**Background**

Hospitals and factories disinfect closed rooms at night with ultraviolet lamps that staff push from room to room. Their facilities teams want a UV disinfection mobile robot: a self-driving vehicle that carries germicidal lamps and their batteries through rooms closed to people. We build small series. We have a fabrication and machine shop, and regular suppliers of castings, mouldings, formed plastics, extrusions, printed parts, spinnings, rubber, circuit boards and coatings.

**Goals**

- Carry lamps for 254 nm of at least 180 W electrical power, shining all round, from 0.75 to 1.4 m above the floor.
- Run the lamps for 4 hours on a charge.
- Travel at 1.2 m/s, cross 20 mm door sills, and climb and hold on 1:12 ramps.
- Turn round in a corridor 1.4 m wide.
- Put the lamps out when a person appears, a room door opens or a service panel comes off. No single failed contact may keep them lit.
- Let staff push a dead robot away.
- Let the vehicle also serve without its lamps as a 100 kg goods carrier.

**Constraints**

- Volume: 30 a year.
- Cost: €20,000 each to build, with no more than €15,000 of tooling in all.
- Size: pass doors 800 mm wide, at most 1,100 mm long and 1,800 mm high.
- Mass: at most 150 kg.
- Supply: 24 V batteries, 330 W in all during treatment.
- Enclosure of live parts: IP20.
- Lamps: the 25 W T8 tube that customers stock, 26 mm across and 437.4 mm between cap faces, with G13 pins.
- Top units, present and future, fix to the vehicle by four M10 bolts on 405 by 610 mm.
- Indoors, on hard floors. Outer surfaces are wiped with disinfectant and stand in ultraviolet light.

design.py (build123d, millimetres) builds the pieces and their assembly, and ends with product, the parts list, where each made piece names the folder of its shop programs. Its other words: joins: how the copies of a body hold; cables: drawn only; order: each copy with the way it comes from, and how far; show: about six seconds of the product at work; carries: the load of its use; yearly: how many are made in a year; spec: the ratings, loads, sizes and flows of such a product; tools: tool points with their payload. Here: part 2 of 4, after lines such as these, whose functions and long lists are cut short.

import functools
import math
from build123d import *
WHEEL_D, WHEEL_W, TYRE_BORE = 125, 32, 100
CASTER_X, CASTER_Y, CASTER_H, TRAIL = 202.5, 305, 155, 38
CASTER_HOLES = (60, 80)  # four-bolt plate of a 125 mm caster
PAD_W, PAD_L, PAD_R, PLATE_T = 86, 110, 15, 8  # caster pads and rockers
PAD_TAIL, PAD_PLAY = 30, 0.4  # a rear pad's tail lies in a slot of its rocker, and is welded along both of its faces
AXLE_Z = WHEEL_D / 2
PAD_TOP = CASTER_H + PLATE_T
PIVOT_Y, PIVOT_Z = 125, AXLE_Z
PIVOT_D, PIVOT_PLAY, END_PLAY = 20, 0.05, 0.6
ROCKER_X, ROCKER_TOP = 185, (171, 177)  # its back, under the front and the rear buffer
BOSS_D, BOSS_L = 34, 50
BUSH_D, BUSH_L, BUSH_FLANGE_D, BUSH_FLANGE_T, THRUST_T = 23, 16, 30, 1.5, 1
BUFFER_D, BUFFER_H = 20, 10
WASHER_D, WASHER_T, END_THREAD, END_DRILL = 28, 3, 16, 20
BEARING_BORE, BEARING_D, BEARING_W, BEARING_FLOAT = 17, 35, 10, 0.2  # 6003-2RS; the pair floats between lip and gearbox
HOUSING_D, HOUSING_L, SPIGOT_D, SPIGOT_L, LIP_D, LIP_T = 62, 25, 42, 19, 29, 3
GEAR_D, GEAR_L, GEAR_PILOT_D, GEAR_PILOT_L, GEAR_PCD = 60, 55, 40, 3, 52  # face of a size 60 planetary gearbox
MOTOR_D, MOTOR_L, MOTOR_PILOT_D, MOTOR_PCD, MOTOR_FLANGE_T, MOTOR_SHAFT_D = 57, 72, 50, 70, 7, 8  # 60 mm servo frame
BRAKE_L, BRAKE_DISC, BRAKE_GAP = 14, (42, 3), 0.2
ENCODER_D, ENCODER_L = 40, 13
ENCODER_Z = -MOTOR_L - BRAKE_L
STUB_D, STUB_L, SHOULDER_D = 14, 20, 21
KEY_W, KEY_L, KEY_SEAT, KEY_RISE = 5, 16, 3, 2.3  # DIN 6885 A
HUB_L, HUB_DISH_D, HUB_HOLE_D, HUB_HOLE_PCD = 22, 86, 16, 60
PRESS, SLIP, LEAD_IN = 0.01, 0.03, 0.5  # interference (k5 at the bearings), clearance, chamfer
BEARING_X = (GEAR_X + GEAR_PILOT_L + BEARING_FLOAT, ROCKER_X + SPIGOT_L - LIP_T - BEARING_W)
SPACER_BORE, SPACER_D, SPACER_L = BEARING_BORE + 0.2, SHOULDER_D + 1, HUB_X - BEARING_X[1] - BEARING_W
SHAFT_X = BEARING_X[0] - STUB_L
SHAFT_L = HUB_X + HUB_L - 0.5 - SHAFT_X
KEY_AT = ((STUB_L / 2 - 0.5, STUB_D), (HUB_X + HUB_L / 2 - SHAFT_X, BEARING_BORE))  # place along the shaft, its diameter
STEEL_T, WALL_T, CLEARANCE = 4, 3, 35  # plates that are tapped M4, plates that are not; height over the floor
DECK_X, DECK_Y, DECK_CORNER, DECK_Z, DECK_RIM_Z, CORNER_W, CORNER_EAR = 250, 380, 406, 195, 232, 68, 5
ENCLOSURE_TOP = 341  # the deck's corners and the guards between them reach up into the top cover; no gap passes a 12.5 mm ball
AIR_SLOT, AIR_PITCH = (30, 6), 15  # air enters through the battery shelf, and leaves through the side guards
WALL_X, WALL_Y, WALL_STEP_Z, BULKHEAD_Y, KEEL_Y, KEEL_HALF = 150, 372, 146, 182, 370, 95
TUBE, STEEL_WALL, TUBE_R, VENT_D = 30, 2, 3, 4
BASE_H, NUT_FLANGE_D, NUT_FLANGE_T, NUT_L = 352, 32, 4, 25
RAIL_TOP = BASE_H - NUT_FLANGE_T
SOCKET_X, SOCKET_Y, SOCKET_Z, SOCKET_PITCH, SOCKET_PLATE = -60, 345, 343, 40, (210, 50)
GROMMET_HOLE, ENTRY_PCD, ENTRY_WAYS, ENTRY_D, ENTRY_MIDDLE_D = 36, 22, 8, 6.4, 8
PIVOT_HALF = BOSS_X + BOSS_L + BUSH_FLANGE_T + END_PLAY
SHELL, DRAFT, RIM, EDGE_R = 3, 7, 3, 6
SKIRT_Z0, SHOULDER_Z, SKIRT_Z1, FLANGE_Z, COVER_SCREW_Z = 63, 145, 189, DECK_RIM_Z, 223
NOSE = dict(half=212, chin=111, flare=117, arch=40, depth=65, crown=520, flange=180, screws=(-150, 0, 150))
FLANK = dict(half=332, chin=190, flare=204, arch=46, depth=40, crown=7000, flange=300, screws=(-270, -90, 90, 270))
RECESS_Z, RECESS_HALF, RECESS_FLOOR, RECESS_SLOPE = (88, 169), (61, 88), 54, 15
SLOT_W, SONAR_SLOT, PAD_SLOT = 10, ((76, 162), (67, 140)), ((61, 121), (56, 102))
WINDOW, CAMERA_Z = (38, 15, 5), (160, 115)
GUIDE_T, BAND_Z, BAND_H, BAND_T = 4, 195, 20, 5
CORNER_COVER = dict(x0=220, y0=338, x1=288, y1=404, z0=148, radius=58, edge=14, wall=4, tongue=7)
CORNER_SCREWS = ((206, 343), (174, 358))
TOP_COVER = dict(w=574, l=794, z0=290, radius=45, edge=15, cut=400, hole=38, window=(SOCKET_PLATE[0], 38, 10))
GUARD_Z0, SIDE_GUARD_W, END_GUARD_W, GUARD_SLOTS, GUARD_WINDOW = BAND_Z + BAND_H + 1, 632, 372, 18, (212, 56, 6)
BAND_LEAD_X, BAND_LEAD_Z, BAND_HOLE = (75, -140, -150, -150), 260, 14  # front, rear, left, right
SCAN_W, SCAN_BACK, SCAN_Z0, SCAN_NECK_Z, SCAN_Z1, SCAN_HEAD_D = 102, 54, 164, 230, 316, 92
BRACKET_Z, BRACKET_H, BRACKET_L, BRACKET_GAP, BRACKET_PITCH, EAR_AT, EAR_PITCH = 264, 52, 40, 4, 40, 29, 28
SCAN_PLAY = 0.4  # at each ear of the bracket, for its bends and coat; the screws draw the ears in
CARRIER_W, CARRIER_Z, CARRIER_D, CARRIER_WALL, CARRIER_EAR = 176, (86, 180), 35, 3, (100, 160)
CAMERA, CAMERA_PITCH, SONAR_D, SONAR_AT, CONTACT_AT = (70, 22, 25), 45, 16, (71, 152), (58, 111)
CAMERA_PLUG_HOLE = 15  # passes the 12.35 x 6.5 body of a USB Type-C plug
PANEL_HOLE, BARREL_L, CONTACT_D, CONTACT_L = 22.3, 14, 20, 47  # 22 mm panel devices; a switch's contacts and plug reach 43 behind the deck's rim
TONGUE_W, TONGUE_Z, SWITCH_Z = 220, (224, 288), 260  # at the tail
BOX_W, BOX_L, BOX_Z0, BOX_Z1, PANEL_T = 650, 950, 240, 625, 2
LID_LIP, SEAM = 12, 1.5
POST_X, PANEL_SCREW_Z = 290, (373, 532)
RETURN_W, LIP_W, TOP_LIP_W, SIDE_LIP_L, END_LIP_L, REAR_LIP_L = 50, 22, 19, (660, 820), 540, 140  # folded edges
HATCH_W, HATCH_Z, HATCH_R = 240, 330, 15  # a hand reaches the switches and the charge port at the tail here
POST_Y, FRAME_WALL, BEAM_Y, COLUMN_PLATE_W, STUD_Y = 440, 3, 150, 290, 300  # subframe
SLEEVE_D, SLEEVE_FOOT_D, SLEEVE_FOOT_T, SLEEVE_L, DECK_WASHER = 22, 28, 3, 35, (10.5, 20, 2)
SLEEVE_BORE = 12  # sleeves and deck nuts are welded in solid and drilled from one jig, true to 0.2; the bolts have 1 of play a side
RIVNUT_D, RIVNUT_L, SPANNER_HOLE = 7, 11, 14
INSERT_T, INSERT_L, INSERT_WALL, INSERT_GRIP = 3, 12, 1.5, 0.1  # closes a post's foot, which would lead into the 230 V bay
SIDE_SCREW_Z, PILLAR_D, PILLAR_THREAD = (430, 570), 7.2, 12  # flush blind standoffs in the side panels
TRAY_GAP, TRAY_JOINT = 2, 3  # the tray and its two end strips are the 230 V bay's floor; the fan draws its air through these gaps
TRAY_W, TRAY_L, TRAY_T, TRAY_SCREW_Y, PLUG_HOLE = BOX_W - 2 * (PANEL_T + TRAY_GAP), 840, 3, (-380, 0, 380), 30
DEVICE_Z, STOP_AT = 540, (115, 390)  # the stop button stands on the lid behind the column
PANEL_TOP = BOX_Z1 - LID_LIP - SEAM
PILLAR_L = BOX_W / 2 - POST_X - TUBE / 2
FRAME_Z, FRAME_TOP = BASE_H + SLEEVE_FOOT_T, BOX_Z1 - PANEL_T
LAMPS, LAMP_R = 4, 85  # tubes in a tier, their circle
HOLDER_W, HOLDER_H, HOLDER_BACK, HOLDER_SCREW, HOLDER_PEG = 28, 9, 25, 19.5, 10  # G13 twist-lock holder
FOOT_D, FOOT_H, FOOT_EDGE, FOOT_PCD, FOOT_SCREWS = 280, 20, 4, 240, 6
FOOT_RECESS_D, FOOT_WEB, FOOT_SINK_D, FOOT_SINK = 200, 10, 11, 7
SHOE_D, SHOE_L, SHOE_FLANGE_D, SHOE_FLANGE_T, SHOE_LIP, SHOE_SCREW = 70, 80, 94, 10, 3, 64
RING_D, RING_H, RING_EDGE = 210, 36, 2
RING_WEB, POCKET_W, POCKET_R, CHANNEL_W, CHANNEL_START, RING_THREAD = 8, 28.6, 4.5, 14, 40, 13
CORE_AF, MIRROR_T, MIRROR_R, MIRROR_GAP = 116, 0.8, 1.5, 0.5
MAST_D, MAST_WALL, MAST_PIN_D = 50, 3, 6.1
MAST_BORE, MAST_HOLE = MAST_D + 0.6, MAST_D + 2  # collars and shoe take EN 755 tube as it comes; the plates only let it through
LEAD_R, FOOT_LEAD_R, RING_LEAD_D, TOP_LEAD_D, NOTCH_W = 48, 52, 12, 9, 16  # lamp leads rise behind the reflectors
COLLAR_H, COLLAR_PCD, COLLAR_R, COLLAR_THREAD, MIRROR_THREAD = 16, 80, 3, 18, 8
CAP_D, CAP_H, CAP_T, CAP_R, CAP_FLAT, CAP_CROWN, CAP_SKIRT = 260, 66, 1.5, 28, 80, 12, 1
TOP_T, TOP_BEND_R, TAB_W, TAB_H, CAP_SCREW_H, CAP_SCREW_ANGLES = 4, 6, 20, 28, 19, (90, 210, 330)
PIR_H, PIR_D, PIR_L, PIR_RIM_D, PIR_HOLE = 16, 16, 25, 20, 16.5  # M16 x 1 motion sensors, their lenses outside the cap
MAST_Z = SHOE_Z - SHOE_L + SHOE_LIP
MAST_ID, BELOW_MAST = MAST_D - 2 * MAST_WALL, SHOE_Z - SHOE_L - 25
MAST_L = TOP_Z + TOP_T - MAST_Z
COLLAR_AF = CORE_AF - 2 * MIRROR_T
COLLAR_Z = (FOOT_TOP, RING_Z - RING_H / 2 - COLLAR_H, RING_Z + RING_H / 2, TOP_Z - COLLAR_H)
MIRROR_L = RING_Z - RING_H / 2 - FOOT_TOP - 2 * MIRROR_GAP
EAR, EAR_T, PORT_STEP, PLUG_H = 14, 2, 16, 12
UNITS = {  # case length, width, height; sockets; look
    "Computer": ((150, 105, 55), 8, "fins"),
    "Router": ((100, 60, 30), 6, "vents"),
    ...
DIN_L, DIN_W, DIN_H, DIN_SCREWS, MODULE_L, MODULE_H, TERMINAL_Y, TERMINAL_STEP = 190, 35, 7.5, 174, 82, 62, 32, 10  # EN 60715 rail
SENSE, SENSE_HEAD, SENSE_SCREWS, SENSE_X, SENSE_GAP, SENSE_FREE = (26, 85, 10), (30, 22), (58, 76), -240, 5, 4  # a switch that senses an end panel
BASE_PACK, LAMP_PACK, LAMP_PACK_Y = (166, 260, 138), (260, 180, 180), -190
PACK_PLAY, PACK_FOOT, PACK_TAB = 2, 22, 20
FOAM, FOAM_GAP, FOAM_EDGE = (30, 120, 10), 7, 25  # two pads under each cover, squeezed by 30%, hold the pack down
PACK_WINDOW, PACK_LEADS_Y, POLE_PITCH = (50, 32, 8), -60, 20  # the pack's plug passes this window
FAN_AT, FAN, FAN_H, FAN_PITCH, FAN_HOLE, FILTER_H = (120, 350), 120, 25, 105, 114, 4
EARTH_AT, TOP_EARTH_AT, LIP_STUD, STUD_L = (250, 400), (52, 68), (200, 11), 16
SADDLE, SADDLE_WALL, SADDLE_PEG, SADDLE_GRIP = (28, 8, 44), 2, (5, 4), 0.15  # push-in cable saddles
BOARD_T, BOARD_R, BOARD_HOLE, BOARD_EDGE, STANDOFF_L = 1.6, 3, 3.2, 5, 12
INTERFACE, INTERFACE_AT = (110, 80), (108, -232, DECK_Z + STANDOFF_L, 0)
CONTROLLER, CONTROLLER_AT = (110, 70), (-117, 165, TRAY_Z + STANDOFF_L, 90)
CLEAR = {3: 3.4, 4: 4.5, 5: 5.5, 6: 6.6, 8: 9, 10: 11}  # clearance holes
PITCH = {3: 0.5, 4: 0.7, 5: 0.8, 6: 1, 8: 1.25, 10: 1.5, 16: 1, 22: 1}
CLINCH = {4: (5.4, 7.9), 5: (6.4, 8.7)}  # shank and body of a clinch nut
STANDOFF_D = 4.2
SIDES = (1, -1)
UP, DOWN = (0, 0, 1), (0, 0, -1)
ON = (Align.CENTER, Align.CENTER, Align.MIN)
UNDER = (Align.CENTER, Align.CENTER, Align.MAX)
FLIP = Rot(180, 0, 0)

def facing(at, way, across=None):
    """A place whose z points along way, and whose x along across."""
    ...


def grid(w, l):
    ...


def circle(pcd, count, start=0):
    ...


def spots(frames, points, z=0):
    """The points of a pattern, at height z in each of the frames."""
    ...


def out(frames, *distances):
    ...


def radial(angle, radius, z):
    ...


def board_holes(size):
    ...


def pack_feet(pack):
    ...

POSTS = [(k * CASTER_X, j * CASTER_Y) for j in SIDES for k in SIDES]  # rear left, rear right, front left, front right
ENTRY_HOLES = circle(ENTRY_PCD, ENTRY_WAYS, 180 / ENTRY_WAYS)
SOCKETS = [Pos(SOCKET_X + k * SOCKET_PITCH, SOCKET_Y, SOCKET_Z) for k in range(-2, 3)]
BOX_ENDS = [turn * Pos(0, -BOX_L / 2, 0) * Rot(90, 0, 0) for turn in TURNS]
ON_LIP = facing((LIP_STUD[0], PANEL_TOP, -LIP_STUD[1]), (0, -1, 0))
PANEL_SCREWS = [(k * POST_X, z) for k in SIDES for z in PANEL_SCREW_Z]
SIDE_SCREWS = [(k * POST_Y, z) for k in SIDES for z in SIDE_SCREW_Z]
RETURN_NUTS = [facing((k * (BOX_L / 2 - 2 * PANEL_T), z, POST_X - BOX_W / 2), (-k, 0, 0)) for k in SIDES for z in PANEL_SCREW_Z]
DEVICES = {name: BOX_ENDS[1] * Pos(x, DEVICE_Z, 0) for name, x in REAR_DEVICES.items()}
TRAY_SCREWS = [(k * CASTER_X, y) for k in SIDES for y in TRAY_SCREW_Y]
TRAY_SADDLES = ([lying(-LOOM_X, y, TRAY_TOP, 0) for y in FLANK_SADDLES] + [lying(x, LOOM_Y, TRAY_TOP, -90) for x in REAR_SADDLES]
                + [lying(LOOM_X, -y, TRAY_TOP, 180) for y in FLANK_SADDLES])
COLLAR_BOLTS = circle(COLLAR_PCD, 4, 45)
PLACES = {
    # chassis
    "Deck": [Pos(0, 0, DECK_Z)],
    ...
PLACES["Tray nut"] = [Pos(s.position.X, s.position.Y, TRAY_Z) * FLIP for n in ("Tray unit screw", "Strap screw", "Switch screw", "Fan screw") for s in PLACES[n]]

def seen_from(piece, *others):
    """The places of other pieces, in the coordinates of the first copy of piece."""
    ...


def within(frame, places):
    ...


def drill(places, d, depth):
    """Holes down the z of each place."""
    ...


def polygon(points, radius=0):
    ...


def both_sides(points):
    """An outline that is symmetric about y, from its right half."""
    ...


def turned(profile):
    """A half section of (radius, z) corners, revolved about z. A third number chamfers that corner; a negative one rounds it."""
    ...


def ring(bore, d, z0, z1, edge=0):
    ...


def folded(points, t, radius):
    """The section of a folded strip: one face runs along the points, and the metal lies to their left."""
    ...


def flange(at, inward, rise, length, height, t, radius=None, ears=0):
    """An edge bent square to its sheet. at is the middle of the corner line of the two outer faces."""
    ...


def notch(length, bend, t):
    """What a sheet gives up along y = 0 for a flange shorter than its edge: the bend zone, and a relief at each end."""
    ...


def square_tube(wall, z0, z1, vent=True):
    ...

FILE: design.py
# ================================================================ rockers and drive units
def make_rocker():
    low, pad, (front, rear) = AXLE_Z - GEAR_D / 2, CASTER_Y - PAD_L / 2, ROCKER_TOP
    with BuildPart() as part:
        with BuildSketch() as outline:
            Polygon((-34, low), (PIVOT_Y + 26, low), (196, 138), (pad, 138), (pad, PAD_TOP), (pad + 80, PAD_TOP), (pad + 80, PAD_TOP + 7),
                    (pad + 12, rear), (196, rear), (PIVOT_Y, front), (-34, front), align=None)
            fillet(outline.vertices().filter_by(lambda v: v.X < pad - 1), 6)
            with Locations((pad, PAD_TOP)):  # slot for the caster pad's tail
                Rectangle(PAD_TAIL, PLATE_T + PAD_PLAY, align=Align.MAX, mode=Mode.SUBTRACT)
            with Locations((65, 127)):
                RectangleRounded(150, 44, 10, mode=Mode.SUBTRACT)
            with Locations((PIVOT_Y, PIVOT_Z)):
                Circle(BOSS_D / 2 + 0.15, mode=Mode.SUBTRACT)
            with Locations((0, AXLE_Z)):
                Circle(SPIGOT_D / 2, mode=Mode.SUBTRACT)
                with Locations(*circle(GEAR_PCD, 4, 45)):
                    Circle(CLEAR[5] / 2, mode=Mode.SUBTRACT)
        extrude(amount=PLATE_T)
    return part.part


BOSS_PROFILE = [(BUSH_D / 2, 0, LEAD_IN), (BOSS_D / 2, 0, LEAD_IN), (BOSS_D / 2, BOSS_L, LEAD_IN), (BUSH_D / 2, BOSS_L, LEAD_IN)]
PIVOT_PROFILE = [(0, -PIVOT_HALF), ((PIVOT_D - PIVOT_PLAY) / 2, -PIVOT_HALF, 1), ((PIVOT_D - PIVOT_PLAY) / 2, PIVOT_HALF, 1), (0, PIVOT_HALF)]


def make_rocker_boss():
    return turned(BOSS_PROFILE)


def make_pivot_shaft():
    with BuildPart() as part:
        add(turned(PIVOT_PROFILE))
        ends = [flip * Pos(0, 0, PIVOT_HALF) for flip in (Rot(), FLIP)]
        drill(ends, 6, END_THREAD)
        drill(ends, 6 - PITCH[6], END_DRILL)
    return part.part


def make_end_washer():
    return ring(CLEAR[6], WASHER_D, 0, WASHER_T)


HOUSING_END = HOUSING_L + SPIGOT_L
HOUSING_PROFILE = [(GEAR_PILOT_D / 2, 0, LEAD_IN), (HOUSING_D / 2, 0, LEAD_IN), (HOUSING_D / 2, HOUSING_L), ((SPIGOT_D - SLIP) / 2, HOUSING_L),
                   ((SPIGOT_D - SLIP) / 2, HOUSING_END, LEAD_IN), (LIP_D / 2, HOUSING_END), (LIP_D / 2, HOUSING_END - LIP_T),
                   (BEARING_D / 2, HOUSING_END - LIP_T), (BEARING_D / 2, GEAR_PILOT_L, LEAD_IN), (GEAR_PILOT_D / 2, GEAR_PILOT_L)]


def make_bearing_housing():
    with BuildPart() as part:
        add(turned(HOUSING_PROFILE))
        drill(spots([Pos()], circle(GEAR_PCD, 4, 45), HOUSING_L), CLEAR[5], HOUSING_L)
    return part.part


SHAFT_SHOULDER = (STUB_L + BEARING_W, BEARING_X[1] - SHAFT_X)
SEAT_R, STUB_R, NECK_R = (BEARING_BORE + PRESS) / 2, (STUB_D - SLIP) / 2, (BEARING_BORE - SLIP) / 2
SHAFT_PROFILE = [(0, 0), (STUB_R, 0, LEAD_IN), (STUB_R, STUB_L), (SEAT_R, STUB_L, LEAD_IN), (SEAT_R, SHAFT_SHOULDER[0]),
                 (SHOULDER_D / 2, SHAFT_SHOULDER[0]), (SHOULDER_D / 2, SHAFT_SHOULDER[1]), (SEAT_R, SHAFT_SHOULDER[1]),
                 (SEAT_R, SHAFT_SHOULDER[1] + BEARING_W), (NECK_R, SHAFT_SHOULDER[1] + BEARING_W + 1), (NECK_R, SHAFT_L, LEAD_IN), (0, SHAFT_L)]


def make_wheel_shaft():
    with BuildPart() as part:
        add(turned(SHAFT_PROFILE))
        for z, d in KEY_AT:
            with BuildSketch(Plane((d / 2 - KEY_SEAT, 0, z), x_dir=UP, z_dir=(1, 0, 0))):
                SlotOverall(KEY_L, KEY_W)
            extrude(amount=KEY_W, mode=Mode.SUBTRACT)
        drill([Pos(0, 0, SHAFT_L)], 6, END_THREAD)
        drill([Pos(0, 0, SHAFT_L)], 6 - PITCH[6], END_DRILL)
    return part.part


def make_wheel_spacer():
    return ring(SPACER_BORE, SPACER_D, 0, SPACER_L)


HUB_R = TYRE_BORE / 2 - 0.05  # the tyre is bonded on
HUB_PROFILE = [(BEARING_BORE / 2, 0, LEAD_IN), (HUB_R, 0, 1), (HUB_R, WHEEL_W, 1), (HUB_DISH_D / 2, WHEEL_W, 1), (HUB_DISH_D / 2, HUB_L, -2), (BEARING_BORE / 2, HUB_L, LEAD_IN)]


def make_wheel_hub():
    with BuildPart() as part:
        add(turned(HUB_PROFILE))
        Box(BEARING_BORE / 2 + KEY_RISE, KEY_W, HUB_L, align=(Align.MIN, Align.CENTER, Align.MIN), mode=Mode.SUBTRACT)
        drill(spots([Pos()], circle(HUB_HOLE_PCD, 6, 30), HUB_L), HUB_HOLE_D, HUB_L)
    return part.part


# ================================================================ covers of the base
def skirt_outline(size, grow):
    """A skirt seen square on: wide shoulders, and a chin between the arches of two casters."""
    with BuildSketch() as sketch:
        Polygon(*both_sides([(size["chin"], SKIRT_Z0), (size["flare"], SHOULDER_Z), (size["half"], SHOULDER_Z), (size["half"], SKIRT_Z1)]), align=None)
        fillet(sketch.vertices().filter_by(lambda v: math.isclose(abs(v.X), size["flare"])), size["arch"])
        fillet(sketch.vertices().filter_by(lambda v: any(math.isclose(abs(v.X), size[k]) for k in ("chin", "half"))), 17)
        if grow:
            offset(amount=grow)
    return sketch.sketch


def skirt_form(size, wall, recess):
    """A skirt's solid shape, wall under its outer face: drafted sides, a crowned front, and the nose's sunk panel."""
    front, reach, crown = size["depth"] - wall, size["half"] + 5, size["crown"] - wall
    back = front - crown + math.sqrt(crown**2 - reach**2)
    with BuildPart() as part:
        extrude(skirt_outline(size, -wall / math.cos(math.radians(DRAFT))), size["depth"] + 1, dir=UP, taper=DRAFT)
        with BuildSketch(Plane.XZ):
            with BuildLine():
                ThreePointArc((-reach, back), (0, front), (reach, back))
                Polyline((reach, back), (reach, -1), (-reach, -1), (-reach, back))
            make_face()
        extrude(amount=-FLANGE_Z, mode=Mode.INTERSECT)
        fillet(part.faces().sort_by(Axis.Z)[-1].edges(), EDGE_R - wall)
        if recess:
            with BuildSketch(Plane.XY.offset(RECESS_FLOOR - wall)):
                add(polygon(both_sides(list(zip(RECESS_HALF, RECESS_Z))), 8))
                if wall:
                    offset(amount=wall * math.tan(math.radians(45 - RECESS_SLOPE / 2)))
            extrude(amount=size["depth"] - RECESS_FLOOR + 1, taper=-RECESS_SLOPE, mode=Mode.SUBTRACT)
            if not wall:  # the sheet rounds the plug's edge
                fillet(part.faces().filter_by(lambda f: f.inner_wires())[0].inner_wires()[0].edges(), SHELL + 1)
    return part.part


def skirt_trim(size):
    """The trimmed edge: a narrow rim, and the flange that is screwed to the deck."""
    with BuildSketch() as sketch:
        add(skirt_outline(size, RIM))
        with Locations((0, (SKIRT_Z1 - 10 + FLANGE_Z) / 2)):
            RectangleRounded(2 * size["flange"], FLANGE_Z - SKIRT_Z1 + 10, 6)
        fillet(sketch.vertices().filter_by(lambda v: math.isclose(abs(v.X), size["flange"]) and v.Y < FLANGE_Z - 10), 6)
    return sketch.sketch


def skirt_openings(slots=(), windows=()):
    with BuildSketch() as sketch:
        for (x0, y0), (x1, y1) in slots:
            for k in SIDES:
                SlotCenterPoint((k * (x0 + x1) / 2, (y0 + y1) / 2), (k * x1, y1), SLOT_W)
        for y in windows:
            with Locations((0, y)):
                RectangleRounded(*WINDOW)
    return sketch.sketch


NOSE_OPENINGS, TAIL_OPENINGS = ((SONAR_SLOT, PAD_SLOT), CAMERA_Z), ((SONAR_SLOT,), ())


def skirt(size, openings=None):
    with BuildPart() as part:
        extrude(skirt_trim(size), SHELL, dir=UP)
        add(skirt_form(size, 0, openings))
        add(skirt_form(size, SHELL, openings), mode=Mode.SUBTRACT)
        if openings:
            extrude(skirt_openings(*openings), size["depth"], dir=UP, mode=Mode.SUBTRACT)
        drill([Pos(x, COVER_SCREW_Z, SHELL) for x in size["screws"]], CLEAR[5], SHELL)  # oversize, so that the plastic can move
    return part.part


def make_nose_cover():
    return skirt(NOSE, NOSE_OPENINGS)


def make_tail_cover():
    """Formed on the nose's tool"""
    return skirt(NOSE, TAIL_OPENINGS)


def make_side_cover():
    return skirt(FLANK)


def make_light_guide():
    """Lies on a skirt's shoulder and spreads the band's glow over it."""
    root, back, tip = SHELL + 0.5, NOSE["flange"] - 4, NOSE["half"] - 10
    front = NOSE["depth"] - EDGE_R + 2
    side = front - NOSE["crown"] + math.sqrt(NOSE["crown"] ** 2 - tip**2)
    with BuildPart() as part:
        with BuildSketch() as outline:
            with BuildLine():
                ThreePointArc((-tip, -side), (0, -front), (tip, -side))
                Polyline((tip, -side), (back, -root), (-back, -root), (-tip, -side))
            make_face()
            fillet(outline.vertices(), 3)
        extrude(amount=GUIDE_T, dir=UP)
    return part.part


def make_corner_cover():
    c = CORNER_COVER
    wall, height = c["wall"], DECK_Z - c["z0"]
    with BuildPart() as part:
        for inset, mode in ((0, Mode.ADD), (wall, Mode.SUBTRACT)):
            with BuildPart(mode=mode) as dome:
                with BuildSketch(Plane.XY.offset(-inset)):
                    RectangleRounded(2 * (c["x1"] - inset), 2 * (c["y1"] - inset), c["radius"] - inset)
                extrude(amount=-height)
                fillet(dome.faces().sort_by(Axis.Z)[-1].edges(), c["edge"] - inset)
        with Locations((c["x0"], c["y0"], 0)):
            Box(100, 100, height, align=(Align.MIN, Align.MIN, Align.MAX), mode=Mode.INTERSECT)
        with BuildSketch():  # tongue under the deck
            with Locations((WALL_X + 14, c["y0"] - 4)):
                RectangleRounded(DECK_X - WALL_X - 18, DECK_Y - c["y0"], 4, align=Align.MIN)
        extrude(amount=-c["tongue"])
        drill([Pos(x, y) for x, y in CORNER_SCREWS], 2.3, c["tongue"])
    return part.part


def top_cover_form(wall):
    c, inset = TOP_COVER, wall / math.cos(math.radians(DRAFT))
    with BuildPart() as part:
        with BuildSketch():
            RectangleRounded(c["w"] - 2 * inset, c["l"] - 2 * inset, c["radius"] - inset)
        extrude(amount=RAIL_TOP + SHELL - c["z0"] - wall, taper=DRAFT)
        fillet(part.faces().sort_by(Axis.Z)[-1].edges(), c["edge"] - wall)
    return part.part


def top_cover_trim():
    """The trimmed edge, cut back at the two scanners."""
    c = TOP_COVER
    with BuildSketch() as sketch:
        RectangleRounded(c["w"] + 2 * RIM, c["l"] + 2 * RIM, c["radius"] + RIM)
        Rectangle(2 * c["cut"], 2 * c["l"], rotation=-45, mode=Mode.INTERSECT)
    return sketch.sketch


def top_cover_openings():
    with BuildSketch() as sketch:
        with Locations(*POSTS):
            Circle(TOP_COVER["hole"] / 2)
        with Locations((SOCKET_X, SOCKET_Y)):
            RectangleRounded(*TOP_COVER["window"])
    return sketch.sketch


def make_top_cover():
    with BuildPart() as part:
        extrude(top_cover_trim(), SHELL, dir=UP)
        add(top_cover_form(0))
        add(top_cover_form(SHELL), mode=Mode.SUBTRACT)
        extrude(top_cover_trim(), BASE_H, dir=UP, mode=Mode.INTERSECT)
        extrude(top_cover_openings(), BASE_H, dir=UP, mode=Mode.SUBTRACT)
    return part.part


def guard(width, size, lead_x, vents=False, window=False):
    """Closes the base between the deck's rim and the top cover. It lies on a skirt's flange, under that skirt's screws"""
    with BuildPart() as part:
        with BuildSketch():
            with Locations((0, GUARD_Z0)):
                RectangleRounded(width, ENCLOSURE_TOP - GUARD_Z0, 3, align=(Align.CENTER, Align.MIN))
            with Locations(*[(x, COVER_SCREW_Z) for x in size["screws"]]):
                Circle(CLEAR[5] / 2, mode=Mode.SUBTRACT)
            with Locations((lead_x, BAND_LEAD_Z)):
                Circle(BAND_HOLE / 2, mode=Mode.SUBTRACT)
            with Locations((0, SWITCH_Z)):
                if vents:
                    with GridLocations(AIR_PITCH, 0, GUARD_SLOTS, 1):
                        SlotOverall(*AIR_SLOT, rotation=90, mode=Mode.SUBTRACT)
                if window:  # the deck's tongue lies behind it
                    RectangleRounded(*GUARD_WINDOW, mode=Mode.SUBTRACT)
        extrude(amount=PANEL_T)
    return part.part


def make_front_guard():
    return guard(END_GUARD_W, NOSE, BAND_LEAD_X[0])


def make_rear_guard():
    return guard(END_GUARD_W, NOSE, BAND_LEAD_X[1], window=True)


def make_side_guard():
    return guard(SIDE_GUARD_W, FLANK, BAND_LEAD_X[2], vents=True)


# ================================================================ brackets and boards
def make_scanner_bracket():
    half = SCAN_W / 2 + SCAN_PLAY + STEEL_T
    with BuildPart() as part:
        extrude(Plane.XZ * folded([(-half, BRACKET_L), (-half, 0), (half, 0), (half, BRACKET_L)], STEEL_T, STEEL_T), BRACKET_H / 2, both=True)
        drill(seen_from("Scanner bracket", "Bracket screw")[:2], CLEAR[4], STEEL_T)
        drill(seen_from("Scanner bracket", "Scanner screw")[:4], CLEAR[6], STEEL_T)  # oversize, to set the scan plane level
    return part.part


def make_sensor_carrier():
    (z0, z1), wall = CARRIER_Z, CARRIER_WALL
    sonars = [(k * SONAR_AT[0], SONAR_AT[1]) for k in SIDES]
    with BuildPart() as part:
        with BuildSketch():
            with Locations((0, (z0 + z1) / 2)):
                RectangleRounded(CARRIER_W, z1 - z0, 8)
        extrude(amount=CARRIER_D)
        with BuildSketch():
            with Locations((0, CARRIER_EAR[1])):
                SlotCenterToCenter(2 * CARRIER_EAR[0], 18)
        extrude(amount=wall)
        with BuildSketch():
            with Locations((0, (z0 + z1) / 2)):
                RectangleRounded(CARRIER_W - 2 * wall, z1 - z0 - 2 * wall, 8 - wall)
        extrude(amount=CARRIER_D - wall, mode=Mode.SUBTRACT)
        with Locations(*spots([Pos()], sonars, CARRIER_D)):
            Cylinder(SONAR_D / 2 + wall, 12, align=ON)
        drill(spots([Pos()], sonars, CARRIER_D + 12), SONAR_D + 0.3, 12)
        leads = sonars + [(k * CONTACT_AT[0], CONTACT_AT[1] - 6) for k in SIDES]
        drill(spots([Pos()], leads, CARRIER_D), 10, wall)
        drill(spots([Pos()], [(0, z) for z in CAMERA_Z], CARRIER_D), CAMERA_PLUG_HOLE, wall)
        drill(seen_from("Sensor carrier", "Sensor screw"), CLEAR[3], wall)
        drill(seen_from("Sensor carrier", "Carrier screw")[:2], CLEAR[4], wall)
    return part.part


def pack_cover(pack, length):
    """A hat section over a battery, with a tab folded down at each end."""
    half, top, end = pack[0] / 2 + PACK_PLAY + PANEL_T, pack[2] + FOAM_GAP + PANEL_T, pack[1] / 2 + PACK_PLAY + PANEL_T
    tab = pack[0] - 40
    hat = [(half + PACK_FOOT, PANEL_T), (half, PANEL_T), (half, top), (-half, top), (-half, PANEL_T), (-half - PACK_FOOT, PANEL_T)]
    with BuildPart() as part:
        extrude(Plane.XZ * folded(hat, PANEL_T, PANEL_T), length / 2, both=True)
        with Locations((0, 0, top)):
            Box(tab, 2 * (end - 2 * PANEL_T), PANEL_T, align=UNDER)
        for k in SIDES:
            add(flange((0, k * end, top), (0, -k, 0), DOWN, tab, PACK_TAB, PANEL_T))
        drill(spots([Pos()], pack_feet(pack), PANEL_T), CLEAR[4], PANEL_T)
        with BuildSketch(Plane.XY.offset(top)):
            with Locations((0, PACK_LEADS_Y)):
                RectangleRounded(*PACK_WINDOW)
        extrude(amount=-PANEL_T, mode=Mode.SUBTRACT)
    return part.part


def make_battery_box():
    return pack_cover(BASE_PACK, BASE_PACK[1] - 20)


def make_battery_strap():
    return pack_cover(LAMP_PACK, LAMP_PACK[1] - 50)


def bare_board(size):
    with BuildPart() as part:
        with BuildSketch():
            RectangleRounded(*size, BOARD_R)
            with Locations(*board_holes(size)):
                Circle(BOARD_HOLE / 2, mode=Mode.SUBTRACT)
        extrude(amount=BOARD_T)
    return part.part


def make_interface_board():
    return bare_board(INTERFACE)


def make_lamp_controller():
    return bare_board(CONTROLLER)


# ================================================================ subframe and box
POST_HOLES, POST_WINDOWS = ([radial(angle, TUBE / 2, z - FRAME_Z) for z in SIDE_SCREW_Z] for angle in (0, 180))


def make_frame_post():
    with BuildPart() as part:
        add(square_tube(FRAME_WALL, 0, FRAME_TOP - FRAME_Z, vent=False))
        drill(POST_HOLES, CLEAR[5], FRAME_WALL)
        drill(POST_WINDOWS, SPANNER_HOLE, FRAME_WALL)  # the screw bears on the outer wall alone
    return part.part


def make_frame_cross_bar():
    return square_tube(FRAME_WALL, 0, 2 * POST_X - TUBE)


def make_frame_bottom_rail():
    with BuildPart() as part:
        add(square_tube(FRAME_WALL, TUBE / 2 - POST_Y, POST_Y - TUBE / 2, vent=False))
        drill([radial(0, TUBE / 2, k * CASTER_Y) for k in SIDES], SLEEVE_D, TUBE)
        drill([radial(0, TUBE / 2, y) for y in TRAY_SCREW_Y], RIVNUT_D, FRAME_WALL)
    return part.part


def make_frame_top_rail():
    with BuildPart() as part:
        add(square_tube(FRAME_WALL, TUBE / 2 - POST_Y, POST_Y - TUBE / 2, vent=False))
        drill([radial(0, TUBE / 2, k * STUD_Y) for k in SIDES], CLEAR[6], FRAME_WALL)
        drill([radial(180, TUBE / 2, k * STUD_Y) for k in SIDES], SPANNER_HOLE, FRAME_WALL)  # the nut bears on the upper wall alone
    return part.part


SLEEVE_R = SLEEVE_D / 2 - 0.1
SLEEVE_PROFILE = [(SLEEVE_BORE / 2, 0), (SLEEVE_FOOT_D / 2, 0, LEAD_IN), (SLEEVE_FOOT_D / 2, SLEEVE_FOOT_T), (SLEEVE_R, SLEEVE_FOOT_T),
                  (SLEEVE_R, SLEEVE_L, LEAD_IN), (SLEEVE_BORE / 2, SLEEVE_L)]


def make_bolt_sleeve():
    """Welded into both walls of the rail: the M10 bolt's 47 N m clamp it on the deck nut, and the tube is not crushed."""
    return turned(SLEEVE_PROFILE)


def make_column_plate():
    with BuildPart() as part:
        with BuildSketch():
            RectangleRounded(COLUMN_PLATE_W, 2 * BEAM_Y - TUBE, 4)
            Circle(FOOT_RECESS_D / 2, mode=Mode.SUBTRACT)
            with Locations(*circle(FOOT_PCD, FOOT_SCREWS)):
                Circle(6 / 2, mode=Mode.SUBTRACT)
        extrude(amount=PLATE_T)
    return part.part


def make_tray():
    with BuildPart() as part:
        with BuildSketch():
            RectangleRounded(TRAY_W, TRAY_L, 3)
            with Locations((SOCKET_X, SOCKET_Y)):
                with GridLocations(SOCKET_PITCH, 0, len(SOCKETS), 1):
                    Circle(PLUG_HOLE / 2, mode=Mode.SUBTRACT)
            for x in range(-50, 51, 10):  # finger guard under the fan
                with Locations((FAN_AT[0] + x, FAN_AT[1])):
                    SlotOverall(2 * math.floor(math.sqrt((FAN_HOLE / 2) ** 2 - x**2)), 7, rotation=90, mode=Mode.SUBTRACT)
            with Locations(*POSTS):  # a key reaches the deck bolts
                Circle(SLEEVE_D / 2 + 6, mode=Mode.SUBTRACT)
            with Locations(*TRAY_SCREWS):
                Circle(CLEAR[6] / 2, mode=Mode.SUBTRACT)  # oversize, for a welded frame
        extrude(amount=TRAY_T)
        drill(seen_from("Tray", "Tray nut"), CLINCH[4][0], TRAY_T)
        drill(out(seen_from("Tray", "Standoff")[4:], TRAY_T), STANDOFF_D, TRAY_T)
        drill([Pos(*EARTH_AT, TRAY_T)], 5, TRAY_T)
        drill(within(PLACES["Tray"][0], TRAY_SADDLES), SADDLE_PEG[0], TRAY_T)
    return part.part


def make_tray_end():
    """Lies on a lower cross bar and carries the tray's floor on, round the posts, to the panels. Drawn about the middle of the box."""
    inner, outer, back = TRAY_L / 2 + TRAY_JOINT, BOX_L / 2 - PANEL_T - TRAY_GAP, POST_Y + TUBE / 2
    step = BOX_W / 2 - RETURN_W - TRAY_GAP  # the side panels' returns begin here
    with BuildPart() as part:
        with BuildSketch():
            add(polygon(both_sides([(TRAY_W / 2, inner), (TRAY_W / 2, outer - PANEL_T), (step, outer - PANEL_T), (step - PANEL_T, outer)]), 1))
            with Locations(*[(k * POST_X, back + 1) for k in SIDES]):
                RectangleRounded(TUBE + 2, 2 * TUBE, TUBE_R, align=(Align.CENTER, Align.MAX), mode=Mode.SUBTRACT)
            with Locations((SENSE_X, back)):  # no metal before the panel switch
                RectangleRounded(SENSE[0] + 2 * SENSE_FREE, TUBE, TUBE_R, align=(Align.CENTER, Align.MIN), mode=Mode.SUBTRACT)
        extrude(amount=TRAY_T / 2, both=True)
    return part.part


def make_lid():
    w, l = BOX_W - 4 * PANEL_T, BOX_L - 4 * PANEL_T
    with BuildPart() as part:
        with BuildSketch():
            Rectangle(w, l)
            Circle(FOOT_RECESS_D / 2, mode=Mode.SUBTRACT)
            with Locations(*circle(FOOT_PCD, FOOT_SCREWS)):
                Circle(CLEAR[6] / 2, mode=Mode.SUBTRACT)
            with Locations(*grid(2 * POST_X, 2 * STUD_Y)):
                Circle(5 / 2, mode=Mode.SUBTRACT)
            with Locations(STOP_AT):
                Circle(PANEL_HOLE / 2, mode=Mode.SUBTRACT)
        extrude(amount=-PANEL_T)
        for k in SIDES:
            add(flange((0, k * BOX_L / 2, 0), (0, -k, 0), DOWN, w, LID_LIP, PANEL_T, ears=2 * PANEL_T))
            add(flange((k * BOX_W / 2, 0, 0), (-k, 0, 0), DOWN, l, LID_LIP, PANEL_T, ears=PANEL_T - 0.2))
    return part.part


def panel_face(width, lower, upper, middles=(0,)):
    """A panel's sheet, outer face at z = 0. The upper lip carries its earth stud, and bears on the frame under a push."""
    lips = [(x, BOX_Z0, 1, lower, LIP_W) for x in middles] + [(0, PANEL_TOP, -1, upper, TOP_LIP_W)]
    with BuildPart() as part:
        with BuildSketch():
            with Locations((0, BOX_Z0)):
                Rectangle(width, PANEL_TOP - BOX_Z0, align=(Align.CENTER, Align.MIN))
            for x, z, _, length, _ in lips:
                with Locations((x, z)):
                    add(notch(length, 2 * PANEL_T, PANEL_T), mode=Mode.SUBTRACT)
        extrude(amount=-PANEL_T)
        for x, z, inward, length, depth in lips:
            add(flange((x, z, 0), (0, inward, 0), DOWN, length, depth, PANEL_T))
        drill([ON_LIP * FLIP], 5, PANEL_T)
    return part.part

def make_side_panel():
    """Screwed to the posts from inside, so it comes off only after an end panel, which a switch senses."""
    half = BOX_L / 2 - PANEL_T
    with BuildPart() as part:
        add(panel_face(2 * (half - 2 * PANEL_T), *SIDE_LIP_L))
        for k in SIDES:
            add(flange((k * half, (BOX_Z0 + PANEL_TOP) / 2, 0), (-k, 0, 0), DOWN, PANEL_TOP - BOX_Z0, RETURN_W, PANEL_T))
        drill(RETURN_NUTS, CLINCH[5][0], PANEL_T)
        drill(spots([Pos()], SIDE_SCREWS), PILLAR_D, PANEL_T)
    return part.part


def make_front_panel():
    with BuildPart() as part:
        add(panel_face(BOX_W, END_LIP_L, END_LIP_L))
        drill(spots([Pos()], PANEL_SCREWS), CLEAR[6], PANEL_T)  # oversize, for a welded frame
    return part.part


def make_rear_panel():
    with BuildPart() as part:
        add(panel_face(BOX_W, REAR_LIP_L, END_LIP_L, [k * (END_LIP_L - REAR_LIP_L) / 2 for k in SIDES]))
        with BuildSketch():
            with Locations((0, BOX_Z0)):
                RectangleRounded(HATCH_W, 2 * (HATCH_Z - BOX_Z0), HATCH_R)
        extrude(amount=-PANEL_T, mode=Mode.SUBTRACT)
        drill(spots([Pos()], PANEL_SCREWS), CLEAR[6], PANEL_T)
        drill(within(BOX_ENDS[1], DEVICES.values()), PANEL_HOLE, PANEL_T)
    return part.part


# ================================================================ lamp column
FOOT_PROFILE = [(FOOT_RECESS_D / 2, 0), (FOOT_D / 2, 0), (FOOT_D / 2, FOOT_H, -FOOT_EDGE), (MAST_HOLE / 2, FOOT_H, LEAD_IN),
                (MAST_HOLE / 2, FOOT_H - FOOT_WEB), (FOOT_RECESS_D / 2, FOOT_H - FOOT_WEB, -2)]
HOLDER_PEGS, HOLDER_SCREWS = circle(2 * LAMP_R, LAMPS), circle(2 * (LAMP_R - HOLDER_SCREW), LAMPS)
FOOT_LEADS, LEAD_WAYS = circle(2 * FOOT_LEAD_R, LAMPS), circle(2 * LEAD_R, LAMPS)


def make_foot_flange():
    top = [Pos(0, 0, FOOT_H)]
    with BuildPart() as part:
        add(turned(FOOT_PROFILE))
        with Locations(*spots(top, circle(FOOT_PCD, FOOT_SCREWS))):
            CounterBoreHole(CLEAR[6] / 2, FOOT_SINK_D / 2, FOOT_SINK)
        drill(spots(top, COLLAR_BOLTS), CLEAR[5], FOOT_WEB)
        drill(spots(top, HOLDER_PEGS + FOOT_LEADS), HOLDER_PEG, FOOT_WEB)
        drill(spots(top, HOLDER_SCREWS), 3, FOOT_WEB)
    return part.part


SHOE_PROFILE = [(MAST_BORE / 2, 0, LEAD_IN), (SHOE_FLANGE_D / 2, 0, LEAD_IN), (SHOE_FLANGE_D / 2, -SHOE_FLANGE_T), (SHOE_D / 2, -SHOE_FLANGE_T, -1),
                (SHOE_D / 2, -SHOE_L, LEAD_IN), (MAST_ID / 2, -SHOE_L), (MAST_ID / 2, SHOE_LIP - SHOE_L), (MAST_BORE / 2, SHOE_LIP - SHOE_L)]
SHOE_TAPS = [radial(a, SHOE_D / 2, -SHOE_SCREW) for a in (0, 90)]


def make_mast_shoe():
    """Hangs under the foot flange. With the collar above, it holds the mast over two diameters against a push at the cap."""
    with BuildPart() as part:
        add(turned(SHOE_PROFILE))
        drill(spots([Pos()], COLLAR_BOLTS), 5, SHOE_FLANGE_T)
        drill(SHOE_TAPS, 6, SHOE_D / 2)
    return part.part


MAST_PINS = [radial(0, MAST_D / 2, z + COLLAR_H / 2 - MAST_Z) for z in COLLAR_Z]


def make_mast():
    with BuildPart() as part:
        add(ring(MAST_ID, MAST_D, 0, MAST_L))
        drill(MAST_PINS, MAST_PIN_D, 2 * MAST_WALL)
    return part.part


NOTCH_FLOOR = MAST_BORE / 2 + COLLAR_THREAD
COLLAR_GRUBS = [radial(a, NOTCH_FLOOR, 0) for a in (0, 90)]
COLLAR_TAPS = [radial(a, COLLAR_AF / 2, 0) for a in (45, 135, 225, 315)]


def collar_outline():
    with BuildSketch() as sketch:
        RegularPolygon(COLLAR_AF / 2, 8, major_radius=False, rotation=22.5)
        fillet(sketch.vertices(), COLLAR_R)
    return sketch.sketch


def make_collar():
    """Ties a plate to the mast and carries the reflectors. One set screw enters the mast and clocks it, the other bears on it."""
    with BuildPart() as part:
        extrude(collar_outline(), COLLAR_H / 2, both=True)
        Hole(MAST_BORE / 2)
        chamfer(part.edges().filter_by(GeomType.CIRCLE).filter_by(lambda e: e.radius > COLLAR_R + 1), LEAD_IN)
        with BuildSketch():  # the lamp leads are laid in from outside
            with PolarLocations(NOTCH_FLOOR, LAMPS):
                RectangleRounded(COLLAR_AF / 2, NOTCH_W, POCKET_R, align=(Align.MIN, Align.CENTER))
        extrude(amount=COLLAR_H, both=True, mode=Mode.SUBTRACT)
        drill(spots([Pos()], COLLAR_BOLTS, COLLAR_H / 2), CLEAR[5], COLLAR_H)
        drill(COLLAR_GRUBS, 6, NOTCH_FLOOR)
        drill(COLLAR_TAPS, 3, MIRROR_THREAD)
        drill(COLLAR_TAPS, 3 - PITCH[3], MIRROR_THREAD + 2)
    return part.part


RING_PROFILE = [(MAST_HOLE / 2, -RING_H / 2, LEAD_IN), (RING_D / 2, -RING_H / 2, -RING_EDGE), (RING_D / 2, RING_H / 2, -RING_EDGE), (MAST_HOLE / 2, RING_H / 2, LEAD_IN)]
POCKET_START = LAMP_R - HOLDER_BACK - 0.5


def make_middle_ring():
    with BuildPart() as part:
        add(turned(RING_PROFILE))
        for flip in (Rot(), FLIP):
            with BuildSketch(Plane(flip * Pos(0, 0, RING_WEB / 2))):
                with PolarLocations(POCKET_START, LAMPS):  # a holder's seat, open to the rim so that the tube slides in
                    RectangleRounded(RING_D / 2, POCKET_W, POCKET_R, align=(Align.MIN, Align.CENTER))
                with PolarLocations(CHANNEL_START, LAMPS):  # way for its lead
                    RectangleRounded(LAMP_R - CHANNEL_START, CHANNEL_W, POCKET_R, align=(Align.MIN, Align.CENTER))
            extrude(amount=RING_H, mode=Mode.SUBTRACT)
            drill(spots([flip], COLLAR_BOLTS, RING_H / 2), 5, RING_THREAD)
        drill(spots([Pos()], COLLAR_BOLTS, RING_H / 2), 5 - PITCH[5], RING_H)
        drill(spots([Pos()], HOLDER_PEGS, RING_WEB / 2), HOLDER_PEG, RING_WEB)
        drill(spots([Pos()], LEAD_WAYS, RING_WEB / 2), RING_LEAD_D, RING_WEB)
        drill(spots([Pos()], HOLDER_SCREWS, RING_WEB / 2), CLEAR[3], RING_WEB)
    return part.part


def make_reflector():
    """Half of the eight-sided core; the seams lie behind two of the tubes."""
    flat = CORE_AF / 2
    half = flat * math.tan(math.pi / 8)
    with BuildPart() as part:
        extrude(folded(both_sides([(flat, MIRROR_GAP / 2), (flat, half), (half, flat)]), MIRROR_T, MIRROR_R), MIRROR_L, dir=UP)
        heights = (COLLAR_H / 2 - MIRROR_GAP, MIRROR_L - COLLAR_H / 2 + MIRROR_GAP)
        drill([radial(a, flat, z) for a in (45, 135) for z in heights], CLEAR[3], MIRROR_T)
    return part.part


def make_top_plate():
    inside = CAP_D / 2 - CAP_T
    tab, bend = math.sqrt(inside**2 - (TAB_W / 2) ** 2), TOP_BEND_R + TOP_T
    with BuildPart() as part:
        with BuildSketch():
            Circle(inside - 0.5)
            Circle(MAST_HOLE / 2, mode=Mode.SUBTRACT)
            with Locations(*[Rot(0, 0, a) * Pos(tab, 0) * Rot(0, 0, 90) for a in CAP_SCREW_ANGLES]):
                add(notch(TAB_W, bend, TOP_T), mode=Mode.SUBTRACT)
            for points, d in ((COLLAR_BOLTS, CLINCH[5][0]), (HOLDER_PEGS, HOLDER_PEG), (HOLDER_SCREWS, 3), (LEAD_WAYS, TOP_LEAD_D), ([TOP_EARTH_AT], 5)):
                with Locations(*points):
                    Circle(d / 2, mode=Mode.SUBTRACT)
        extrude(amount=TOP_T)
        for a in CAP_SCREW_ANGLES:
            add(Rot(0, 0, a) * flange((tab, 0, 0), (-1, 0, 0), UP, TAB_W, TAB_H, TOP_T, TOP_BEND_R))
        drill(seen_from("Top plate", "Cap screw"), 4, 8)
        drill(seen_from("Top plate", "Cable saddle")[-1:], SADDLE_PEG[0], TOP_T)
    return part.part


def cap_section():
    """The spun wall, crown down."""
    points = [(0, 0), (CAP_FLAT / 2, 0), (CAP_D / 2, CAP_CROWN), (CAP_D / 2, CAP_H)]
    return folded(points, CAP_T, CAP_R - CAP_T)


def make_cap():
    with BuildPart() as part:
        revolve(Plane.XZ * cap_section(), Axis.Z)
        drill(seen_from("Cap", "Cap screw"), CLEAR[4], 2 * CAP_T)
        drill(seen_from("Cap", "Motion sensor"), PIR_HOLE, 2 * CAP_T)
    return part.part


# ================================================================ bought: fasteners and small parts
def hex_socket(across, z, depth):
    with BuildPart() as part:
        with BuildSketch(Plane.XY.offset(z)):
            RegularPolygon(across / 2, 6, major_radius=False)
        extrude(amount=-depth)
    return part.part


def screw(d, length, head, key):
    """head: the corners of its half section, from under the head to the top."""
    with BuildPart() as part:
        add(turned([(0, -length), (d / 2, -length, 0.1 * d), (d / 2, 0), *head, (0, head[-1][1])]))
        add(hex_socket(key, head[-1][1], head[-1][1] / 2), mode=Mode.SUBTRACT)
    return part.part


@functools.cache
def make_cap_screw(d, length):
    r = {3: 5.5, 4: 7, 5: 8.5, 6: 10, 8: 13, 10: 16}[d] / 2
    return screw(d, length, [(r, 0), (r, d, 0.1 * d)], 0.8 * d)


@functools.cache
def make_button_screw(d, length):
    r, h = 0.95 * d, 0.55 * d
    return screw(d, length, [(r, 0), (r, 0.15 * h), (0.9 * r, 0.4 * h), (0.7 * r, 0.75 * h), (0.42 * r, h)], 0.6 * d)


def make_tapping_screw():
    return screw(2.9, 9.5, [(2.75, 0), (2.75, 1.4), (1.8, 2.4)], 2)


def make_set_screw(length):
    with BuildPart() as part:
        add(turned([(0, -length), (3, -length, 0.6), (3, 0), (0, 0)]))
        add(hex_socket(3, 0, 3), mode=Mode.SUBTRACT)
    return part.part


def make_nut(d, across, height):
    with BuildPart() as part:
        add(hex_socket(across, height, height))
        Hole(d / 2)
    return part.part


def make_lock_nut():
    with BuildPart() as part:
        add(make_nut(5, 8, 4.7))
        add(ring(5, 7.5, 4.7, 6.2))
    return part.part


def make_clinch_nut(d):
    shank, body = CLINCH[d]
    return turned([(d / 2, -0.9), (shank / 2, -0.9), (shank / 2, 0), (body / 2, 0), (body / 2, 2), (d / 2, 2)])


def make_side_standoff():
    floor = PILLAR_L - PILLAR_THREAD
    return turned([(0, 0), (PILLAR_D / 2, 0), (PILLAR_D / 2, PILLAR_L), (5 / 2, PILLAR_L), (5 / 2, floor), (0, floor)])


def make_cable_saddle():
    """Leads run along y. They are pressed in through a slit at the top, which springs shut."""
    w, l, h = SADDLE
    with BuildPart() as part:
        with BuildSketch(Plane.XZ):
            with Locations((0, h / 2)):
                RectangleRounded(w, h, 2 * SADDLE_WALL)
                RectangleRounded(w - 2 * SADDLE_WALL, h - 2 * SADDLE_WALL, SADDLE_WALL, mode=Mode.SUBTRACT)
            with Locations((0, h)):
                Rectangle(1, 3 * SADDLE_WALL, mode=Mode.SUBTRACT)
        extrude(amount=l / 2, both=True)
        Cylinder((SADDLE_PEG[0] + SADDLE_GRIP) / 2, SADDLE_PEG[1], align=UNDER)
    return part.part


def make_tube_insert():
    shank, radius = TUBE - 2 * FRAME_WALL + INSERT_GRIP, TUBE_R - STEEL_WALL
    with BuildPart() as part:
        with BuildSketch():
            RectangleRounded(shank, shank, radius + INSERT_WALL)
            RectangleRounded(shank - 2 * INSERT_WALL, shank - 2 * INSERT_WALL, radius, mode=Mode.SUBTRACT)
        extrude(amount=INSERT_L)
        with BuildSketch():
            RectangleRounded(TUBE, TUBE, TUBE_R + FRAME_WALL - STEEL_WALL)
        extrude(amount=-INSERT_T)
    return part.part


def make_key():
    with BuildPart() as part:
        with BuildSketch():
            SlotOverall(KEY_L, KEY_W)
        extrude(amount=KEY_W)
    return part.part


def make_rocker_bush():
    bore, outside = PIVOT_D / 2 + 0.03, BUSH_D / 2 + 0.02
    return turned([(bore, -BUSH_L), (outside, -BUSH_L, LEAD_IN), (outside, 0), (BUSH_FLANGE_D / 2, 0), (BUSH_FLANGE_D / 2, BUSH_FLANGE_T), (bore, BUSH_FLANGE_T)])


def make_buffer():
    return turned([(0, -6), (3, -6), (3, 0), (BUFFER_D / 2, 0), (BUFFER_D / 2, BUFFER_H), (0, BUFFER_H)])


def make_grommet(w, l, radius, sheet):
    """A rubber edge for a hole of w by l: its lip lies on the sheet."""
    with BuildPart() as part:
        for grow, z0, z1, mode in ((2.5, 0, 1.5, Mode.ADD), (0, -sheet, 0, Mode.ADD), (-2, -sheet, 1.5, Mode.SUBTRACT)):
            with BuildSketch(Plane.XY.offset(z0)):
                Circle(radius + grow) if w == l else RectangleRounded(w + 2 * grow, l + 2 * grow, radius + grow)
            extrude(amount=z1 - z0, mode=mode)
    return part.part


def make_deck_grommet():
    """A split web with a way for each lead."""
    with BuildPart() as part:
        add(turned([(0, -STEEL_T), (GROMMET_HOLE / 2, -STEEL_T), (GROMMET_HOLE / 2, 0), (GROMMET_HOLE / 2 + 2.5, 0), (GROMMET_HOLE / 2 + 2.5, 1.5), (0, 1.5)]))
        with Locations(*ENTRY_HOLES):
            Hole(ENTRY_D / 2)
        Hole(ENTRY_MIDDLE_D / 2)
    return part.part


def make_tray_grommet(bore):
    """Its membrane gives to a plug that stands up to 3 off the middle."""
    r = PLUG_HOLE / 2
    return turned([(r - 2, -TRAY_T), (r, -TRAY_T), (r, 0), (r + 2.5, 0), (r + 2.5, 1.5), (bore / 2, 1.5), (bore / 2, 0.5), (r - 2, 0.5)])


# ================================================================ bought: drives and casters
def make_tyre():
    return turned([(TYRE_BORE / 2, -WHEEL_W / 2), (WHEEL_D / 2, -WHEEL_W / 2, -4), (WHEEL_D / 2, WHEEL_W / 2, -4), (TYRE_BORE / 2, WHEEL_W / 2)])


def square_flange(z0, z1, hole):
    with BuildPart() as part:
        with BuildSketch(Plane.XY.offset(z0)):
            RectangleRounded(GEAR_D, GEAR_D, 5)
            with Locations(*circle(MOTOR_PCD, 4, 45)):
                Circle(hole / 2, mode=Mode.SUBTRACT)
        extrude(amount=z1 - z0)
    return part.part


def make_gear_housing():
    with BuildPart() as part:
        add(square_flange(-GEAR_L, 10 - GEAR_L, 4))
        Cylinder(GEAR_D / 2 - 0.5, GEAR_L, align=UNDER)
        Cylinder((GEAR_PILOT_D - SLIP) / 2, GEAR_PILOT_L, align=ON)
        add(turned([(0, -GEAR_L), (MOTOR_PILOT_D / 2, -GEAR_L), (MOTOR_PILOT_D / 2, 3 - GEAR_L), (22, 3 - GEAR_L), (22, -12), (13, -12), (13, 1),
                    (LIP_D / 2, 1), (LIP_D / 2, GEAR_PILOT_L), (0, GEAR_PILOT_L)]), mode=Mode.SUBTRACT)
        drill(spots([Pos()], circle(GEAR_PCD, 4, 45)), 5, 15)
    return part.part


def make_planet_carrier():
    """Both stages, with the hollow keyed output."""
    with BuildPart() as part:
        add(turned([(0, -24), (21, -24), (21, -12.2), (12.95, -12.2), (12.95, 1), (STUB_D / 2, 1, LEAD_IN), (STUB_D / 2, -19), (0, -19)]))
        with Locations((0, 0, 1)):
            Box(STUB_D / 2 + KEY_RISE, KEY_W, 20, align=(Align.MIN, Align.CENTER, Align.MAX), mode=Mode.SUBTRACT)
        add(ring(0, 42, -37, -34))
        for z, d in ((-34, 14), (-47, 16)):
            with Locations((0, 0, z)):
                with PolarLocations(21.7 - d / 2, 3):
                    Cylinder(d / 2, 10, align=ON)
    return part.part


def make_sun_pinion():
    return turned([(MOTOR_SHAFT_D / 2, -54), (8, -54), (8, -48), (5.5, -48), (5.5, -37.5), (0, -37.5), (0, -40), (MOTOR_SHAFT_D / 2, -40)])


MOTOR_PLUG, BRAKE_PLUG, ENCODER_PLUG = (38, 0, -48), (35, 0, -MOTOR_L - BRAKE_L / 2), (27, 0, ENCODER_Z - ENCODER_L / 2)


def make_motor_housing():
    shaft = MOTOR_SHAFT_D / 2 + 0.03
    with BuildPart() as part:
        add(square_flange(-MOTOR_FLANGE_T, 0, CLEAR[4]))
        Cylinder(MOTOR_D / 2, MOTOR_L, align=UNDER)
        Cylinder((MOTOR_PILOT_D - SLIP) / 2, 2.5, align=ON)
        with Locations(MOTOR_PLUG):
            Box(12, 16, 18, align=(Align.MAX, Align.CENTER, Align.CENTER))
        add(turned([(0, -MOTOR_L), (shaft, -MOTOR_L), (shaft, 8 - MOTOR_L), (26, 8 - MOTOR_L), (26, -8), (shaft, -8), (shaft, 0), (9, 0), (9, 3), (0, 3)]), mode=Mode.SUBTRACT)
    return part.part


def make_motor_stator():
    with BuildPart() as part:
        add(ring(31, 52, 12 - MOTOR_L, -12))
        with PolarLocations(18, 12):
            Box(8, 3, 2 * MOTOR_L, mode=Mode.SUBTRACT)
    return part.part


def make_motor_rotor():
    with BuildPart() as part:
        add(ring(0, MOTOR_SHAFT_D, ENCODER_Z - 8, 14))
        add(ring(0, 30, 8.2 - MOTOR_L, -8.2))
    return part.part


def make_motor_brake():
    """Drawn released. Its coil, springs and armature lie inside and are not drawn"""
    with BuildPart() as part:
        add(ring(MOTOR_SHAFT_D + 2, MOTOR_D, ENCODER_Z, -MOTOR_L))
        with Locations(BRAKE_PLUG):
            Box(10, 12, 10, align=(Align.MAX, Align.CENTER, Align.CENTER))
        drill([Pos(0, 0, -MOTOR_L)], BRAKE_DISC[0] + 2, BRAKE_DISC[1] + 2 * BRAKE_GAP)
    return part.part


def make_brake_disc():
    return ring(MOTOR_SHAFT_D, BRAKE_DISC[0], -MOTOR_L - BRAKE_GAP - BRAKE_DISC[1], -MOTOR_L - BRAKE_GAP)


def make_encoder():
    with BuildPart() as part:
        add(ring(0, ENCODER_D, ENCODER_Z - ENCODER_L, ENCODER_Z))
        with Locations(ENCODER_PLUG):
            Box(10, 12, 10, align=(Align.MAX, Align.CENTER, Align.CENTER))
        drill([Pos(0, 0, ENCODER_Z)], ENCODER_D - 6, ENCODER_L - 3)
    return part.part


def make_encoder_disc():
    return ring(MOTOR_SHAFT_D, ENCODER_D - 10, ENCODER_Z - 7, ENCODER_Z - 4)


def make_caster_plate():
    with BuildPart() as part:
        with BuildSketch():
            RectangleRounded(CASTER_HOLES[0] + 22, CASTER_HOLES[1] + 22, 11)
            with Locations(*grid(*CASTER_HOLES)):
                Circle(CLEAR[8] / 2, mode=Mode.SUBTRACT)
        extrude(amount=-4)
        add(turned([(0, -24), (14, -24), (14, -20.1), (8, -20.1), (8, -10), (33, -10, -3), (33, -4), (0, -4)]))  # ball race and king pin
    return part.part


def make_caster_fork():
    drop, inside = AXLE_Z - CASTER_H, WHEEL_W / 2 + 4
    with BuildPart() as part:
        add(turned([(8.05, -20), (36, -20), (36, -10.1, -4), (8.05, -10.1)]))
        with BuildSketch(*[Plane.YZ.offset(x) for x in (inside, -inside - 3)]):
            Polygon((-26, -19), (TRAIL - 12, drop - 5), (TRAIL + 13, drop), (TRAIL + 6, drop + 42), (27, -19), align=None)
            with Locations((TRAIL, drop)):
                Circle(13)
        extrude(amount=3, dir=(1, 0, 0))
        with Locations(facing((0, TRAIL, drop), (1, 0, 0))):  # axle, with its head and nut
            Cylinder(6, 2 * inside)
            for z in (inside + 8, -inside - 3):
                add(hex_socket(13, z, 5))
    return part.part


def make_caster_wheel():
    half, r = WHEEL_W / 2, WHEEL_D / 2
    side = [(6.05, half + 3.8), (17, half + 3.8), (19, 7), (r - 17, 7), (r - 14, half), (r, half, -8)]
    return turned([(p[0], -p[1], *p[2:]) for p in side] + side[::-1])


# ================================================================ bought: electrical units
def unit_ports(name):
    (_, w, h), count, look = UNITS[name]
    return [(PORT_STEP * (k - (count - 1) / 2), 0 if look == "plain" else w / 2 - 9, h) for k in range(count)]


def make_unit(name):
    """A cased unit with a screw ear at each end, and a row of keyed sockets with their plugs."""
    (l, w, h), _, look = UNITS[name]
    with BuildPart() as part:
        with BuildSketch():
            RectangleRounded(l, w, 3)
        extrude(amount=h)
        with BuildSketch():
            RectangleRounded(l + 2 * EAR, min(w - 6, 40), 3)
            with GridLocations(l + EAR, 0, 2, 1):
                Circle(CLEAR[4] / 2, mode=Mode.SUBTRACT)
        extrude(amount=EAR_T)
        with Locations((0, -9, h)):
            if look == "fins":
                with GridLocations(10, 0, int(l / 10) - 1, 1):
                    Box(6, w - 18, 8, align=UNDER, mode=Mode.SUBTRACT)
            elif look == "vents":
                with GridLocations(10, 0, int(l / 10) - 1, 1):
                    Box(3, w - 26, 2, align=UNDER, mode=Mode.SUBTRACT)
            elif look == "cone":
                Cone(5, w / 2 - 12, 6, align=UNDER, mode=Mode.SUBTRACT)
        with Locations(*unit_ports(name)):
            Box(13, 12, 4, align=ON)
            Box(10, 9, PLUG_H, align=ON)
            Box(2, 11, PLUG_H - 3, align=ON)
    return part.part


def make_panel_switch():
    """Its sensing face is at y = 0."""
    behind = (Align.CENTER, Align.MAX, Align.MIN)
    with BuildPart() as part:
        Box(*SENSE, align=behind)
        Box(SENSE[0], *SENSE_HEAD, align=behind)
        drill([Pos(0, -y, SENSE[2]) for y in SENSE_SCREWS], CLEAR[4], SENSE[2])
    return part.part


def make_din_rail():
    section = [(-DIN_W / 2, DIN_H - 1), (-13.5, DIN_H - 1), (-13.5, 0), (13.5, 0), (13.5, DIN_H - 1), (DIN_W / 2, DIN_H - 1)]
    with BuildPart() as part:
        extrude(Plane.YZ * folded(section, 1, 0.5), DIN_L / 2, both=True)
        drill([Pos(k * DIN_SCREWS / 2, 0, 1) for k in SIDES], CLEAR[4], 1)
    return part.part
